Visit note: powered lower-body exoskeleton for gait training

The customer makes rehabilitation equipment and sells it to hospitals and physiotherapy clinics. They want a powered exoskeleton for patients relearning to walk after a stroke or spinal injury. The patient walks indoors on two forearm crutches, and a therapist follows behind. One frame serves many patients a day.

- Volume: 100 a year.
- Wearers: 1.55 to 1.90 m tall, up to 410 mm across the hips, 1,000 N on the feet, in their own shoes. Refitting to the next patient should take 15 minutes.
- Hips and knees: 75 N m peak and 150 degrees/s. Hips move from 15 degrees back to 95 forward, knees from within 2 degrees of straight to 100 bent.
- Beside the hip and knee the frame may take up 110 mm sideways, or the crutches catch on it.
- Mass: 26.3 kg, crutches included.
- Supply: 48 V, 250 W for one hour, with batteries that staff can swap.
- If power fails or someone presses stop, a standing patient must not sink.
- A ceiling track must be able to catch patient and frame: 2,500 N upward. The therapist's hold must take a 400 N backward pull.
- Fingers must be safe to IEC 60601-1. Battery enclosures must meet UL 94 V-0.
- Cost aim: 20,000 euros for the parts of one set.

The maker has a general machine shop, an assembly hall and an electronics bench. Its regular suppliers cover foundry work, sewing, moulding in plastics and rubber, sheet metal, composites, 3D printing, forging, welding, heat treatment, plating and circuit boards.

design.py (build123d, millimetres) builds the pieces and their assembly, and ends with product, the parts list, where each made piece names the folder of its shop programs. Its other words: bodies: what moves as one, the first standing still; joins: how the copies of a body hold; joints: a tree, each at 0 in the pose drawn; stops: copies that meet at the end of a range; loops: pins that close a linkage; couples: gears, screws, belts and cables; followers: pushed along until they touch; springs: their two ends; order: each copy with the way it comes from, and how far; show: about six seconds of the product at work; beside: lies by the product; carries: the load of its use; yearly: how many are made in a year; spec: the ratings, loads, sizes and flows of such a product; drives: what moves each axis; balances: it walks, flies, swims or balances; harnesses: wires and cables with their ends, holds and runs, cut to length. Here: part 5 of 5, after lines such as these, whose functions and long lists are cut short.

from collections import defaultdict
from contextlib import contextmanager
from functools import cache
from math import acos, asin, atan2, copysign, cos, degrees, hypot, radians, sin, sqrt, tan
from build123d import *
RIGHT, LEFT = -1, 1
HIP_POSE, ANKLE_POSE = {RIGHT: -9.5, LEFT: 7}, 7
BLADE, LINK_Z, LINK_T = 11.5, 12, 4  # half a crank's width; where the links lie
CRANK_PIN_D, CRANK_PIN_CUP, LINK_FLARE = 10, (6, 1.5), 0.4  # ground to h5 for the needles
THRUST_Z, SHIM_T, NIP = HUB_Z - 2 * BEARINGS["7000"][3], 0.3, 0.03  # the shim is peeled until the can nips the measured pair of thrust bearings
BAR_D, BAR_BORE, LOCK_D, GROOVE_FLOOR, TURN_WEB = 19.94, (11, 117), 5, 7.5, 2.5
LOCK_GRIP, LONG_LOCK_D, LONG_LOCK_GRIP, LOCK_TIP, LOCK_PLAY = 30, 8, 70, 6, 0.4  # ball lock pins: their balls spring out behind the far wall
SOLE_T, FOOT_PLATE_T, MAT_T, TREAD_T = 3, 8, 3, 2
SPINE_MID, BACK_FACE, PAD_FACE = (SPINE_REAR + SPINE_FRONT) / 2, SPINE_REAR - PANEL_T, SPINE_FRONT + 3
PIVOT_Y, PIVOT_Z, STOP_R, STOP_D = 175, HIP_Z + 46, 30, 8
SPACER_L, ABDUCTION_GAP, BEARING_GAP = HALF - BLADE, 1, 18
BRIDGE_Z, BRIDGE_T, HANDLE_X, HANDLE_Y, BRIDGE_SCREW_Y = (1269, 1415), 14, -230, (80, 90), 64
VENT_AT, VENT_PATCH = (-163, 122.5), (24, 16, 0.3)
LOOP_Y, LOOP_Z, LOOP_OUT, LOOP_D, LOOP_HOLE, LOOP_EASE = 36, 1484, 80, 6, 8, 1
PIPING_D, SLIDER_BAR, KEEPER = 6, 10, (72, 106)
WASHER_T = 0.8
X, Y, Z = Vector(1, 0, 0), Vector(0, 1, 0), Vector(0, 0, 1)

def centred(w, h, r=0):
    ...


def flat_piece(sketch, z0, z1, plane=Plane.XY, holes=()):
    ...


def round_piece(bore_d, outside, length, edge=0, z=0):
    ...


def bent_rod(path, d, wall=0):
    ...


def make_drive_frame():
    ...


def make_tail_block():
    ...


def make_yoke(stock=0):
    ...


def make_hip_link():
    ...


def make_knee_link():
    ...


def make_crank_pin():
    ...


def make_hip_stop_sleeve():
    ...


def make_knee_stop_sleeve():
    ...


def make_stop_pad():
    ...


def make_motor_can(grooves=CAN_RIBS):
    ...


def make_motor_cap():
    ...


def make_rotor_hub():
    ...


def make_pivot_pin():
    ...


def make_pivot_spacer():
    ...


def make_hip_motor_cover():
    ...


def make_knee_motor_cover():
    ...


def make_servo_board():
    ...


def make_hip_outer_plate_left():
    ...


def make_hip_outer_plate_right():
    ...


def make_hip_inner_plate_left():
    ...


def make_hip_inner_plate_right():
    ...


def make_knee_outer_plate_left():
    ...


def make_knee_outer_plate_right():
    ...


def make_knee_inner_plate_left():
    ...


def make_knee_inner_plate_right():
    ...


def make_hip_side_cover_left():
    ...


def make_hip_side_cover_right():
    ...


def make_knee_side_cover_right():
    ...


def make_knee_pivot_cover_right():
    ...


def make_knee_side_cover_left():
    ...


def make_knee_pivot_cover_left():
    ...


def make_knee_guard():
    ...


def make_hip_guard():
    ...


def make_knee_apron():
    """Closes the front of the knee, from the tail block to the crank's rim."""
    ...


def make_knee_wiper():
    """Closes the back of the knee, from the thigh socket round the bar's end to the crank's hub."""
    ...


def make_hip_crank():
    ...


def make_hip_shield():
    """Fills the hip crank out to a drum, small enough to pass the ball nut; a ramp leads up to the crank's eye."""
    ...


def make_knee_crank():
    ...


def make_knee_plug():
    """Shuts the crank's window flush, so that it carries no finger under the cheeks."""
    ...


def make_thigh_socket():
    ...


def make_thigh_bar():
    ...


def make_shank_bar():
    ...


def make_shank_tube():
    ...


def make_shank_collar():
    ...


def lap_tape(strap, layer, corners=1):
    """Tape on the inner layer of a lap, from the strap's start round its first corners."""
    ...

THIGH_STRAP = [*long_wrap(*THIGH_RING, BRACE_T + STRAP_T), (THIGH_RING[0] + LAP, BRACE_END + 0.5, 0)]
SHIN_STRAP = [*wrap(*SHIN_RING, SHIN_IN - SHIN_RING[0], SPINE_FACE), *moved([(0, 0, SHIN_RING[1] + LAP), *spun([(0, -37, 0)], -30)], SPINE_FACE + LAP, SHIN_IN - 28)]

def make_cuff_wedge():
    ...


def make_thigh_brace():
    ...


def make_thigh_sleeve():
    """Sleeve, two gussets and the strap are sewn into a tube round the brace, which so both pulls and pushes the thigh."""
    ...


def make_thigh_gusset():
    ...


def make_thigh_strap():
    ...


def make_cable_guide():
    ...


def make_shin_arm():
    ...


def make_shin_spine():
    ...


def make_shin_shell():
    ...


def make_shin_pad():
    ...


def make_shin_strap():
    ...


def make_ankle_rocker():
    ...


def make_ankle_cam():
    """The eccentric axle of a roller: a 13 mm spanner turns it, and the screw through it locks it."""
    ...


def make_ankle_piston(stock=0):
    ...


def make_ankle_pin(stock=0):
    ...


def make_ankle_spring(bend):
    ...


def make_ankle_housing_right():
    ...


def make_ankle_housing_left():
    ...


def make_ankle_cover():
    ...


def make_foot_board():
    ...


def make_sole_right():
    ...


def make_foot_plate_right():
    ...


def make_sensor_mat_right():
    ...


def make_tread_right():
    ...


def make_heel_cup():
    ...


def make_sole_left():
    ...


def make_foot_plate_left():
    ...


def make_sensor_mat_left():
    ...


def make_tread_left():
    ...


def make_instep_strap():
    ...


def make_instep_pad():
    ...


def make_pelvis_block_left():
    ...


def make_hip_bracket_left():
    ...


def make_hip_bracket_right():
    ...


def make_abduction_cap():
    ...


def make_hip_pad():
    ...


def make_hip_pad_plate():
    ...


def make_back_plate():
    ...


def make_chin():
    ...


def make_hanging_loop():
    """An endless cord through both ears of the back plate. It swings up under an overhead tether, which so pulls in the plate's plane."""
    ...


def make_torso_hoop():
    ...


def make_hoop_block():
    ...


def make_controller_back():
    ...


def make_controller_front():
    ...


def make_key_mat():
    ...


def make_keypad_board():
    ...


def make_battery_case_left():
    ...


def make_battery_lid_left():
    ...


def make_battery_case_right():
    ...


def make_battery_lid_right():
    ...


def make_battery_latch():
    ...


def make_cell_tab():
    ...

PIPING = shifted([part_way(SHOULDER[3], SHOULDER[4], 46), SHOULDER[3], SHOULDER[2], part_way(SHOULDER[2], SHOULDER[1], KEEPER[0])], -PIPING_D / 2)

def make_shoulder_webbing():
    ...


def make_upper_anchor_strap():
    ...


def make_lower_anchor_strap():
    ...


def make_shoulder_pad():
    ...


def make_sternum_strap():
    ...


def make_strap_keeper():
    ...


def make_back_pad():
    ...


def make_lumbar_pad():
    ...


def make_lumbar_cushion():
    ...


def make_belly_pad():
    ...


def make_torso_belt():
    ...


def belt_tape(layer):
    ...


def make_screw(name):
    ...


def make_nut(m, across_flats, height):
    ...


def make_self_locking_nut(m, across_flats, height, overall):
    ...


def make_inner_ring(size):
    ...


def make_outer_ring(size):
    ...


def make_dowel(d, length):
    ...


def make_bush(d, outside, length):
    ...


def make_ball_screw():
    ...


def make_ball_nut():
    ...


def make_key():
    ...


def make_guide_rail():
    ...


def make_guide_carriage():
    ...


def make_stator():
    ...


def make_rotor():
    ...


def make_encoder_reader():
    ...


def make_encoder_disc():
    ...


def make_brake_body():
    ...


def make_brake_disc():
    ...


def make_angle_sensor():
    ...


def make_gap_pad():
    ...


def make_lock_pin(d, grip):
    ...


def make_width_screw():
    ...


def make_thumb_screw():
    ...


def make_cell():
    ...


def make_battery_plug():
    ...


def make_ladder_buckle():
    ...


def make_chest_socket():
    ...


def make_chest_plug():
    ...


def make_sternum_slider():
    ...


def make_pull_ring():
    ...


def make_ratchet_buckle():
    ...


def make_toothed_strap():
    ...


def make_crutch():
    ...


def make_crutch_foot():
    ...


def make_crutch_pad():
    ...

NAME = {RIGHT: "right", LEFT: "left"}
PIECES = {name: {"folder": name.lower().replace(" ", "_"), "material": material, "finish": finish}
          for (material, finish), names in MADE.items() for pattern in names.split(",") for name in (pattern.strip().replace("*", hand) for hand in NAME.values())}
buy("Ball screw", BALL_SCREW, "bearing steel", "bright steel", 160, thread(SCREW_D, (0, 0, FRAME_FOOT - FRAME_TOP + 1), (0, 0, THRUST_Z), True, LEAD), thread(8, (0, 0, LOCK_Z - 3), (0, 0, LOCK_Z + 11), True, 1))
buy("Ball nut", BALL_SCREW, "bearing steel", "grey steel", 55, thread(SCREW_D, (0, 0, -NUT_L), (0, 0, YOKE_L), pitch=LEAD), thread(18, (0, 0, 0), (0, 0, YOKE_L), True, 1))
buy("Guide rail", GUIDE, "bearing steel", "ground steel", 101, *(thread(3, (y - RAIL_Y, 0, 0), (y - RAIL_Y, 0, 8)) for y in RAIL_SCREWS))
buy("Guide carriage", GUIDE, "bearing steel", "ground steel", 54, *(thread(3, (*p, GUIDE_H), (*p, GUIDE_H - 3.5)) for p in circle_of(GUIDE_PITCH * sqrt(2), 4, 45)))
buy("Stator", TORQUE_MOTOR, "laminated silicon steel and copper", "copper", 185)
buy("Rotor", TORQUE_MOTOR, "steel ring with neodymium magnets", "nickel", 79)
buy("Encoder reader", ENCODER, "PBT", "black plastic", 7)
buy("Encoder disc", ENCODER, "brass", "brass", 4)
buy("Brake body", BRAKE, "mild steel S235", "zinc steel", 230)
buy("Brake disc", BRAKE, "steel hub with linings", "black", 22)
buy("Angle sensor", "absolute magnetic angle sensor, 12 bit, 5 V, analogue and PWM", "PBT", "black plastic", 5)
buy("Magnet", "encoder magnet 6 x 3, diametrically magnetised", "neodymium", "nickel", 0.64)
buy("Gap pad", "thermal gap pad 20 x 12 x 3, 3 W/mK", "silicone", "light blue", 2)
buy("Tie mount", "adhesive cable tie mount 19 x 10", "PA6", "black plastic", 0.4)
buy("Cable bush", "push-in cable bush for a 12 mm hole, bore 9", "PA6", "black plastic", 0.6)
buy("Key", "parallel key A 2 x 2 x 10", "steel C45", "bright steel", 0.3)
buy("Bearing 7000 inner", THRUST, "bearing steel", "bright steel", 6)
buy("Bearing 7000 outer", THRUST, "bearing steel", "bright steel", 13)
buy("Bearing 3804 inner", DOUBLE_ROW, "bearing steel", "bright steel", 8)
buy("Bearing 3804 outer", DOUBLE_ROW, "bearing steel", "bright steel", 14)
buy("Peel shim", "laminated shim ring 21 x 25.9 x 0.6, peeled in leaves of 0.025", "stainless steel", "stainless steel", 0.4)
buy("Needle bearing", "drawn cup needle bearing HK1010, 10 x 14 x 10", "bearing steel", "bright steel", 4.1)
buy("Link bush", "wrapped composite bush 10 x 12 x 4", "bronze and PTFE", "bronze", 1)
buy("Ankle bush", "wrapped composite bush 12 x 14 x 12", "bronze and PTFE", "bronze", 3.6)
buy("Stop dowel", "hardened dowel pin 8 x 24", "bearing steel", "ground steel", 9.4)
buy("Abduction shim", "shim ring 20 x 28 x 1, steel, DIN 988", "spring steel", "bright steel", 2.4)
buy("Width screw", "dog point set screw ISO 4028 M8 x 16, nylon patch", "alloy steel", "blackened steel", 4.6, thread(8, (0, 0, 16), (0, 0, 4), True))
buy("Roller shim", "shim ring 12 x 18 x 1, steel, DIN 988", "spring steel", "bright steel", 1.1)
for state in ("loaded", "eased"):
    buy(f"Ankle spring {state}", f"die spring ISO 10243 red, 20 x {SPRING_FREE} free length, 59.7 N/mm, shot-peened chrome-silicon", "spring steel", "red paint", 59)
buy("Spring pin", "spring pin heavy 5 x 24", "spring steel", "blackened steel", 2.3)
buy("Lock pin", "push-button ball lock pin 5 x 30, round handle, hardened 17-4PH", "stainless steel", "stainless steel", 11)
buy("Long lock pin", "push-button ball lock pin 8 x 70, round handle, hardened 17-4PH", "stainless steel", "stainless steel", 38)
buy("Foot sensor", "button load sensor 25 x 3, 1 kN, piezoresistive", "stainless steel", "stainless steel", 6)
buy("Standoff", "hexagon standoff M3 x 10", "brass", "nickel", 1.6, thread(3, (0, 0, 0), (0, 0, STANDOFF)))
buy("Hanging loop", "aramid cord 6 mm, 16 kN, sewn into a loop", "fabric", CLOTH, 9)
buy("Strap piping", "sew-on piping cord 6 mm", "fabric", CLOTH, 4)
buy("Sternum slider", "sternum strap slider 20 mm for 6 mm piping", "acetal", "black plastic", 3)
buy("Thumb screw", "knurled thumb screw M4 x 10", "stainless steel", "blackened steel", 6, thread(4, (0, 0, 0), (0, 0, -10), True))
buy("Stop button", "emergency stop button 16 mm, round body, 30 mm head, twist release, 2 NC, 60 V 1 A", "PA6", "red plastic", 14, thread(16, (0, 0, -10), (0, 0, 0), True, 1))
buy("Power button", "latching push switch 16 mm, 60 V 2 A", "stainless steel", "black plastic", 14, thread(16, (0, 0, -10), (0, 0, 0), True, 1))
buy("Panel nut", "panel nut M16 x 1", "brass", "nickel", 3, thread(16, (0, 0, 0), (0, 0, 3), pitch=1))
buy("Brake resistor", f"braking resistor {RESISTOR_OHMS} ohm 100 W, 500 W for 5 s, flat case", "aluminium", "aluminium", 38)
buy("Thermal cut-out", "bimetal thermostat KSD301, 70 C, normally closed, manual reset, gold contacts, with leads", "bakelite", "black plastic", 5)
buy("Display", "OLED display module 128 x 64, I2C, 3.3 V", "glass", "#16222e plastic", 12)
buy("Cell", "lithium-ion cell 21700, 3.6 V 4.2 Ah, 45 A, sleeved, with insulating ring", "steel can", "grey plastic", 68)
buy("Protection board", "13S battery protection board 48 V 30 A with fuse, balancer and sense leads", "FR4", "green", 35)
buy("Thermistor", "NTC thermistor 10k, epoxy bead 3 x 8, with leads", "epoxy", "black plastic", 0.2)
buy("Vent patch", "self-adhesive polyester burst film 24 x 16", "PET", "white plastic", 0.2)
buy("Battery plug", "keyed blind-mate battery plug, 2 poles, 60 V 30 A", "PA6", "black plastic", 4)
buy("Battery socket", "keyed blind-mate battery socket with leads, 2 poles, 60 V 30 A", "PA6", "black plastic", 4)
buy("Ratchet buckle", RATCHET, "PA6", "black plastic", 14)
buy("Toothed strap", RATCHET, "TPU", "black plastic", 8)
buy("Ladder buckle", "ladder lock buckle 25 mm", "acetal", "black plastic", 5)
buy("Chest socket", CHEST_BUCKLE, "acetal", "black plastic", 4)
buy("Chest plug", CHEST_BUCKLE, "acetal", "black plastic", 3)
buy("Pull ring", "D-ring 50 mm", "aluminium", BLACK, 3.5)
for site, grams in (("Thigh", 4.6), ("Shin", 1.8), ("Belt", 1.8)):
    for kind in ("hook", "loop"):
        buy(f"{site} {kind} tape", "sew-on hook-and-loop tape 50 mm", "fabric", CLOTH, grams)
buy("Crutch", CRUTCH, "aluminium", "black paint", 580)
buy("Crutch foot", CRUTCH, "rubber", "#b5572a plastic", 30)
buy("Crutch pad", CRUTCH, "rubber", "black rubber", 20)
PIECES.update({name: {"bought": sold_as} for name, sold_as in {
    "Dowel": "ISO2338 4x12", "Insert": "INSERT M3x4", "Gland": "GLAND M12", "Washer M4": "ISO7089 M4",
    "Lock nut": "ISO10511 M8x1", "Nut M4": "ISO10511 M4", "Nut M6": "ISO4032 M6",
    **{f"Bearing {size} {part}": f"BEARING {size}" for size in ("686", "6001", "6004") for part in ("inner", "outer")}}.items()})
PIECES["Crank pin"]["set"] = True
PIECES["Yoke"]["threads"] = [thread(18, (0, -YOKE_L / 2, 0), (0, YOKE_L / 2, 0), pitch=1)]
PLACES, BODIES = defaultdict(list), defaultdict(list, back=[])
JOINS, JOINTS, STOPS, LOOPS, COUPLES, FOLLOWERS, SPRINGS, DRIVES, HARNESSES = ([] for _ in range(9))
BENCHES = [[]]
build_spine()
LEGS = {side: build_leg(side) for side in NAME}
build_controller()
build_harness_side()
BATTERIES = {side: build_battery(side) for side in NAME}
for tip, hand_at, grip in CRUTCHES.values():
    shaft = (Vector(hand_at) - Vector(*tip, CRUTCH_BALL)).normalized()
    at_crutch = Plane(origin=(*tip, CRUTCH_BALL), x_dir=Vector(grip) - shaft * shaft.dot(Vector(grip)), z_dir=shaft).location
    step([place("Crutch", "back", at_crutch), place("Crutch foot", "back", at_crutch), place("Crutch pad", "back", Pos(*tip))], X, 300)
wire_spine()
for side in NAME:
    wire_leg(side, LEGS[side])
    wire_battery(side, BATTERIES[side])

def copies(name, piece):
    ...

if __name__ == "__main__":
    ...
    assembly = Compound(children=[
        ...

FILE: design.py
        *copies("Abduction shim", round_piece(20, 28, ABDUCTION_GAP)),  # Abduction shim
        *copies("Screw ISO7380 M5x8", make_screw("ISO7380 M5x8")),  # Screw ISO7380 M5x8
        *copies("Width screw", make_width_screw()),  # Width screw
        *copies("Drive frame", make_drive_frame()),  # Drive frame
        *copies("Hip stop sleeve", make_hip_stop_sleeve()),  # Hip stop sleeve
        *copies("Stop pad", make_stop_pad()),  # Stop pad
        *copies("Guide rail", make_guide_rail()),  # Guide rail
        *copies("Guide carriage", make_guide_carriage()),  # Guide carriage
        *copies("Yoke", make_yoke()),  # Yoke
        *copies("Screw ISO4762 M3x12", make_screw("ISO4762 M3x12")),  # Screw ISO4762 M3x12
        *copies("Bearing 7000 outer", make_outer_ring("7000")),  # Bearing 7000 outer
        *copies("Bearing 7000 inner", make_inner_ring("7000")),  # Bearing 7000 inner
        *copies("Peel shim", round_piece(21, 25.9, SHIM_T)),  # Peel shim
        *copies("Ball screw", make_ball_screw()),  # Ball screw
        *copies("Ball nut", make_ball_nut()),  # Ball nut
        *copies("Screw ISO4026 M3x3", make_screw("ISO4026 M3x3")),  # Screw ISO4026 M3x3
        *copies("Tail block", make_tail_block()),  # Tail block
        *copies("Bearing 686 outer", make_outer_ring("686")),  # Bearing 686 outer
        *copies("Bearing 686 inner", make_inner_ring("686")),  # Bearing 686 inner
        *copies("Key", make_key()),  # Key
        *copies("Motor can", make_motor_can()),  # Motor can
        *copies("Screw ISO7380 M4x16", make_screw("ISO7380 M4x16")),  # Screw ISO7380 M4x16
        *copies("Rotor hub", make_rotor_hub()),  # Rotor hub
        *copies("Rotor", make_rotor()),  # Rotor
        *copies("Lock nut", make_self_locking_nut(8, 13, 6.8, 9.2)),  # Lock nut
        *copies("Stator", make_stator()),  # Stator
        *copies("Motor cap", make_motor_cap()),  # Motor cap
        *copies("Encoder reader", make_encoder_reader()),  # Encoder reader
        *copies("Encoder disc", make_encoder_disc()),  # Encoder disc
        *copies("Screw ISO4762 M2.5x8", make_screw("ISO4762 M2.5x8")),  # Screw ISO4762 M2.5x8
        *copies("Hip link", make_hip_link()),  # Hip link
        *copies("Link bush", make_bush(10, 12, LINK_T)),  # Link bush
        *copies("Crank pin", make_crank_pin()),  # Crank pin
        *copies("Hip crank", make_hip_crank()),  # Hip crank
        *copies("Needle bearing", make_bush(CRANK_PIN_D, 14, 10)),  # Needle bearing
        *copies("Pivot pin", make_pivot_pin()),  # Pivot pin
        *copies("Magnet", make_dowel(6, 3)),  # Magnet
        *copies("Pivot spacer", make_pivot_spacer()),  # Pivot spacer
        *copies("Hip inner plate right", make_hip_inner_plate_right()),  # Hip inner plate right
        *copies("Bearing 3804 outer", make_outer_ring("3804")),  # Bearing 3804 outer
        *copies("Bearing 3804 inner", make_inner_ring("3804")),  # Bearing 3804 inner
        *copies("Hip bracket right", make_hip_bracket_right()),  # Hip bracket right
        *copies("Screw ISO10642 M5x12", make_screw("ISO10642 M5x12")),  # Screw ISO10642 M5x12
        *copies("Hip guard", make_hip_guard()),  # Hip guard
        *copies("Hip shield", make_hip_shield()),  # Hip shield
        *copies("Knee plug", make_knee_plug()),  # Knee plug
        *copies("Knee apron", make_knee_apron()),  # Knee apron
        *copies("Knee wiper", make_knee_wiper()),  # Knee wiper
        *copies("Hip outer plate right", make_hip_outer_plate_right()),  # Hip outer plate right
        *copies("Angle sensor", make_angle_sensor()),  # Angle sensor
        *copies("Gap pad", make_gap_pad()),  # Gap pad
        *copies("Servo board", make_servo_board()),  # Servo board
        *copies("Screw ISO4762 M2.5x6", make_screw("ISO4762 M2.5x6")),  # Screw ISO4762 M2.5x6
        *copies("Hip motor cover", make_hip_motor_cover()),  # Hip motor cover
        *copies("Stop dowel", make_dowel(STOP_D, 24)),  # Stop dowel
        *copies("Nut M6", make_nut(6, 10, 5.2)),  # Nut M6
        *copies("Screw ISO4762 M6x30", make_screw("ISO4762 M6x30")),  # Screw ISO4762 M6x30
        *copies("Cuff wedge", make_cuff_wedge()),  # Cuff wedge
        *copies("Screw ISO4762 M4x16", make_screw("ISO4762 M4x16")),  # Screw ISO4762 M4x16
        *copies("Thigh brace", make_thigh_brace()),  # Thigh brace
        *copies("Screw ISO7380 M5x16", make_screw("ISO7380 M5x16")),  # Screw ISO7380 M5x16
        *copies("Thigh strap", make_thigh_strap()),  # Thigh strap
        *copies("Thigh gusset", make_thigh_gusset()),  # Thigh gusset
        *copies("Thigh sleeve", make_thigh_sleeve()),  # Thigh sleeve
        *copies("Washer M4", round_piece(4.3, 9, WASHER_T)),  # Washer M4
        *copies("Thigh hook tape", lap_tape(THIGH_STRAP, 0, corners=2)),  # Thigh hook tape
        *copies("Thigh loop tape", lap_tape(THIGH_STRAP, 1, corners=2)),  # Thigh loop tape
        *copies("Cable guide", make_cable_guide()),  # Cable guide
        *copies("Screw ISO7380 M4x10", make_screw("ISO7380 M4x10")),  # Screw ISO7380 M4x10
        *copies("Hip pad plate", make_hip_pad_plate()),  # Hip pad plate
        *copies("Hip pad", make_hip_pad()),  # Hip pad
        *copies("Abduction cap", make_abduction_cap()),  # Abduction cap
        *copies("Screw ISO4762 M6x90", make_screw("ISO4762 M6x90")),  # Screw ISO4762 M6x90
        *copies("Long lock pin", make_lock_pin(LONG_LOCK_D, LONG_LOCK_GRIP)),  # Long lock pin
        *copies("Knee stop sleeve", make_knee_stop_sleeve()),  # Knee stop sleeve
        *copies("Brake body", make_brake_body()),  # Brake body
        *copies("Brake disc", make_brake_disc()),  # Brake disc
        *copies("Screw ISO4762 M3x20", make_screw("ISO4762 M3x20")),  # Screw ISO4762 M3x20
        *copies("Knee link", make_knee_link()),  # Knee link
        *copies("Knee crank", make_knee_crank()),  # Knee crank
        *copies("Knee inner plate right", make_knee_inner_plate_right()),  # Knee inner plate right
        *copies("Thigh socket", make_thigh_socket()),  # Thigh socket
        *copies("Knee outer plate right", make_knee_outer_plate_right()),  # Knee outer plate right
        *copies("Knee motor cover", make_knee_motor_cover()),  # Knee motor cover
        *copies("Shank tube", make_shank_tube()),  # Shank tube
        *copies("Spring pin", make_bush(3, 5, 24)),  # Spring pin
        *copies("Shin arm", make_shin_arm()),  # Shin arm
        *copies("Shin spine", make_shin_spine()),  # Shin spine
        *copies("Shin shell", make_shin_shell()),  # Shin shell
        *copies("Screw ISO10642 M4x8", make_screw("ISO10642 M4x8")),  # Screw ISO10642 M4x8
        *copies("Shin pad", make_shin_pad()),  # Shin pad
        *copies("Shin strap", make_shin_strap()),  # Shin strap
        *copies("Shin hook tape", lap_tape(SHIN_STRAP, 0)),  # Shin hook tape
        *copies("Shin loop tape", lap_tape(SHIN_STRAP, 1)),  # Shin loop tape
        *copies("Screw ISO4026 M6x10", make_screw("ISO4026 M6x10")),  # Screw ISO4026 M6x10
        *copies("Screw ISO4762 M5x20", make_screw("ISO4762 M5x20")),  # Screw ISO4762 M5x20
        *copies("Shank collar", make_shank_collar()),  # Shank collar
        *copies("Foot plate right", make_foot_plate_right()),  # Foot plate right
        *copies("Ankle housing right", make_ankle_housing_right()),  # Ankle housing right
        *copies("Heel cup", make_heel_cup()),  # Heel cup
        *copies("Screw ISO10642 M3x8", make_screw("ISO10642 M3x8")),  # Screw ISO10642 M3x8
        *copies("Screw ISO10642 M3x12", make_screw("ISO10642 M3x12")),  # Screw ISO10642 M3x12
        *copies("Screw ISO10642 M4x16", make_screw("ISO10642 M4x16")),  # Screw ISO10642 M4x16
        *copies("Screw ISO10642 M5x20", make_screw("ISO10642 M5x20")),  # Screw ISO10642 M5x20
        *copies("Sole right", make_sole_right()),  # Sole right
        *copies("Sensor mat right", make_sensor_mat_right()),  # Sensor mat right
        *copies("Foot sensor", make_dowel(25, MAT_T)),  # Foot sensor
        *copies("Foot board", make_foot_board()),  # Foot board
        *copies("Tread right", make_tread_right()),  # Tread right
        *copies("Instep strap", make_instep_strap()),  # Instep strap
        *copies("Instep pad", make_instep_pad()),  # Instep pad
        *copies("Ratchet buckle", make_ratchet_buckle()),  # Ratchet buckle
        *copies("Toothed strap", make_toothed_strap()),  # Toothed strap
        *copies("Nut M4", make_self_locking_nut(4, 7, 3.2, 5)),  # Nut M4
        *copies("Ankle spring loaded", make_ankle_spring(ANKLE_POSE)),  # Ankle spring loaded
        *copies("Ankle piston", make_ankle_piston()),  # Ankle piston
        *copies("Ankle spring eased", make_ankle_spring(-ANKLE_POSE)),  # Ankle spring eased
        *copies("Ankle rocker", make_ankle_rocker()),  # Ankle rocker
        *copies("Ankle bush", make_bush(12, 14, 12)),  # Ankle bush
        *copies("Shank bar", make_shank_bar()),  # Shank bar
        *copies("Bearing 6001 outer", make_outer_ring("6001")),  # Bearing 6001 outer
        *copies("Bearing 6001 inner", make_inner_ring("6001")),  # Bearing 6001 inner
        *copies("Roller shim", round_piece(12, 18, 1)),  # Roller shim
        *copies("Ankle cam", make_ankle_cam()),  # Ankle cam
        *copies("Screw ISO4762 M5x25", make_screw("ISO4762 M5x25")),  # Screw ISO4762 M5x25
        *copies("Ankle pin", make_ankle_pin()),  # Ankle pin
        *copies("Screw ISO4762 M5x14", make_screw("ISO4762 M5x14")),  # Screw ISO4762 M5x14
        *copies("Lock pin", make_lock_pin(LOCK_D, LOCK_GRIP)),  # Lock pin
        *copies("Thigh bar", make_thigh_bar()),  # Thigh bar
        *copies("Screw ISO4762 M6x20", make_screw("ISO4762 M6x20")),  # Screw ISO4762 M6x20
        *copies("Screw ISO4026 M5x10", make_screw("ISO4026 M5x10")),  # Screw ISO4026 M5x10
        *copies("Hip side cover right", make_hip_side_cover_right()),  # Hip side cover right
        *copies("Screw ISO7380 M3x12", make_screw("ISO7380 M3x12")),  # Screw ISO7380 M3x12
        *copies("Knee pivot cover right", make_knee_pivot_cover_right()),  # Knee pivot cover right
        *copies("Knee guard", make_knee_guard()),  # Knee guard
        *copies("Knee side cover right", make_knee_side_cover_right()),  # Knee side cover right
        *copies("Ankle cover", make_ankle_cover()),  # Ankle cover
        *copies("Pelvis block left", make_pelvis_block_left()),  # Pelvis block left
        *copies("Hip inner plate left", make_hip_inner_plate_left()),  # Hip inner plate left
        *copies("Hip bracket left", make_hip_bracket_left()),  # Hip bracket left
        *copies("Hip outer plate left", make_hip_outer_plate_left()),  # Hip outer plate left
        *copies("Knee inner plate left", make_knee_inner_plate_left()),  # Knee inner plate left
        *copies("Knee outer plate left", make_knee_outer_plate_left()),  # Knee outer plate left
        *copies("Foot plate left", make_foot_plate_left()),  # Foot plate left
        *copies("Ankle housing left", make_ankle_housing_left()),  # Ankle housing left
        *copies("Sole left", make_sole_left()),  # Sole left
        *copies("Sensor mat left", make_sensor_mat_left()),  # Sensor mat left
        *copies("Tread left", make_tread_left()),  # Tread left
        *copies("Hip side cover left", make_hip_side_cover_left()),  # Hip side cover left
        *copies("Knee pivot cover left", make_knee_pivot_cover_left()),  # Knee pivot cover left
        *copies("Knee side cover left", make_knee_side_cover_left()),  # Knee side cover left
        *copies("Controller back", make_controller_back()),  # Controller back
        *copies("Keypad board", make_keypad_board()),  # Keypad board
        *copies("Controller front", make_controller_front()),  # Controller front
        *copies("Key mat", make_key_mat()),  # Key mat
        *copies("Display", flat_piece(centred(50, 34, 1), 0, 3)),  # Display
        *copies("Chin", make_chin()),  # Chin
        *copies("Screw ISO4762 M4x10", make_screw("ISO4762 M4x10")),  # Screw ISO4762 M4x10
        *copies("Back plate", make_back_plate()),  # Back plate
        *copies("Torso hoop", make_torso_hoop()),  # Torso hoop
        *copies("Hoop block", make_hoop_block()),  # Hoop block
        *copies("Hanging loop", make_hanging_loop()),  # Hanging loop
        *copies("Back pad", make_back_pad()),  # Back pad
        *copies("Lumbar pad", make_lumbar_pad()),  # Lumbar pad
        *copies("Lumbar cushion", make_lumbar_cushion()),  # Lumbar cushion
        *copies("Shoulder pad", make_shoulder_pad()),  # Shoulder pad
        *copies("Strap keeper", make_strap_keeper()),  # Strap keeper
        *copies("Strap piping", bent_rod(PIPING, PIPING_D)),  # Strap piping
        *copies("Sternum slider", make_sternum_slider()),  # Sternum slider
        *copies("Ladder buckle", make_ladder_buckle()),  # Ladder buckle
        *copies("Shoulder webbing", make_shoulder_webbing()),  # Shoulder webbing
        *copies("Upper anchor strap", make_upper_anchor_strap()),  # Upper anchor strap
        *copies("Lower anchor strap", make_lower_anchor_strap()),  # Lower anchor strap
        *copies("Chest socket", make_chest_socket()),  # Chest socket
        *copies("Chest plug", make_chest_plug()),  # Chest plug
        *copies("Sternum strap", make_sternum_strap()),  # Sternum strap
        *copies("Belly pad", make_belly_pad()),  # Belly pad
        *copies("Pull ring", make_pull_ring()),  # Pull ring
        *copies("Torso belt", make_torso_belt()),  # Torso belt
        *copies("Belt hook tape", belt_tape(0)),  # Belt hook tape
        *copies("Belt loop tape", belt_tape(1)),  # Belt loop tape
        *copies("Battery case right", make_battery_case_right()),  # Battery case right
        *copies("Battery plug", make_battery_plug()),  # Battery plug
        *copies("Protection board", flat_piece(centred(26, 100, 1), 0, 6)),  # Protection board
        *copies("Cell", make_cell()),  # Cell
        *copies("Cell tab", make_cell_tab()),  # Cell tab
        *copies("Thermistor", make_dowel(3, 8)),  # Thermistor

        *copies("Vent patch", flat_piece(centred(*VENT_PATCH[:2], 3), 0, VENT_PATCH[2])),  # Vent patch
        *copies("Battery lid right", make_battery_lid_right()),  # Battery lid right
        *copies("Battery latch", make_battery_latch()),  # Battery latch
        *copies("Thumb screw", make_thumb_screw()),  # Thumb screw
        *copies("Battery case left", make_battery_case_left()),  # Battery case left
        *copies("Battery lid left", make_battery_lid_left()),  # Battery lid left
        *copies("Crutch", make_crutch()),  # Crutch
        *copies("Crutch foot", make_crutch_foot()),  # Crutch foot
        *copies("Crutch pad", make_crutch_pad()),  # Crutch pad
    ])


def gait(right, left):
    return {f"{NAME[side]} {name}": angle - drawn for side, angles in ((RIGHT, right), (LEFT, left))
            for name, angle, drawn in zip(("hip", "knee", "ankle"), angles, (HIP_POSE[side], 0, -side * ANKLE_POSE))}


BEHIND, LIFTED, REACHING, AHEAD, OVER = (-10, 3, 9), (24, 62, 5), (30, 28, 0), (15, 5, -9), (7.5, 15, 7.5)
product = {
    "name": "Powered gait-training exoskeleton",
    "yearly": 100,
    "pieces": PIECES,
    "bodies": BODIES,
    "joins": JOINS,
    "joints": JOINTS,
    "stops": STOPS,
    "loops": LOOPS,
    "couples": COUPLES,
    "followers": FOLLOWERS,
    "springs": SPRINGS,
    "drives": DRIVES,
    "harnesses": HARNESSES,
    "order": BENCHES[0],
    "balances": True,  # it walks, but the wearer keeps its balance on the crutches
    "beside": [name for name in BODIES["back"] if name.startswith("Crutch")],
    "carries": [{"on": [leg["foot"]["tread"] for leg in LEGS.values()], "newtons": 1000}],
    "show": [{"move": gait(right, left), "seconds": seconds} for right, left, seconds in (
        (LIFTED, OVER, 0.8), (REACHING, OVER, 0.5), (AHEAD, BEHIND, 0.7), (OVER, LIFTED, 0.8), (OVER, REACHING, 0.5), (BEHIND, AHEAD, 0.7),
        ((75, 95, 0), OVER, 1.2), ((HIP_POSE[RIGHT], 0, ANKLE_POSE), (HIP_POSE[LEFT], 0, -ANKLE_POSE), 1.2))],
    "spec": {"grams": 26300, "volts": 48, "watts": 250, "run_hours": 1,
             "loads": [{"on": "Hanging loop-1", "newtons": 2500, "way": Z, "at": (PAD_FACE, 0, LOOP_Z)},  # wearer and frame, caught at 2 g
                       {"on": "Handle-1", "newtons": 400, "way": -X, "at": (HANDLE_X, -72, sum(BRIDGE_Z) / 2)}]},
}
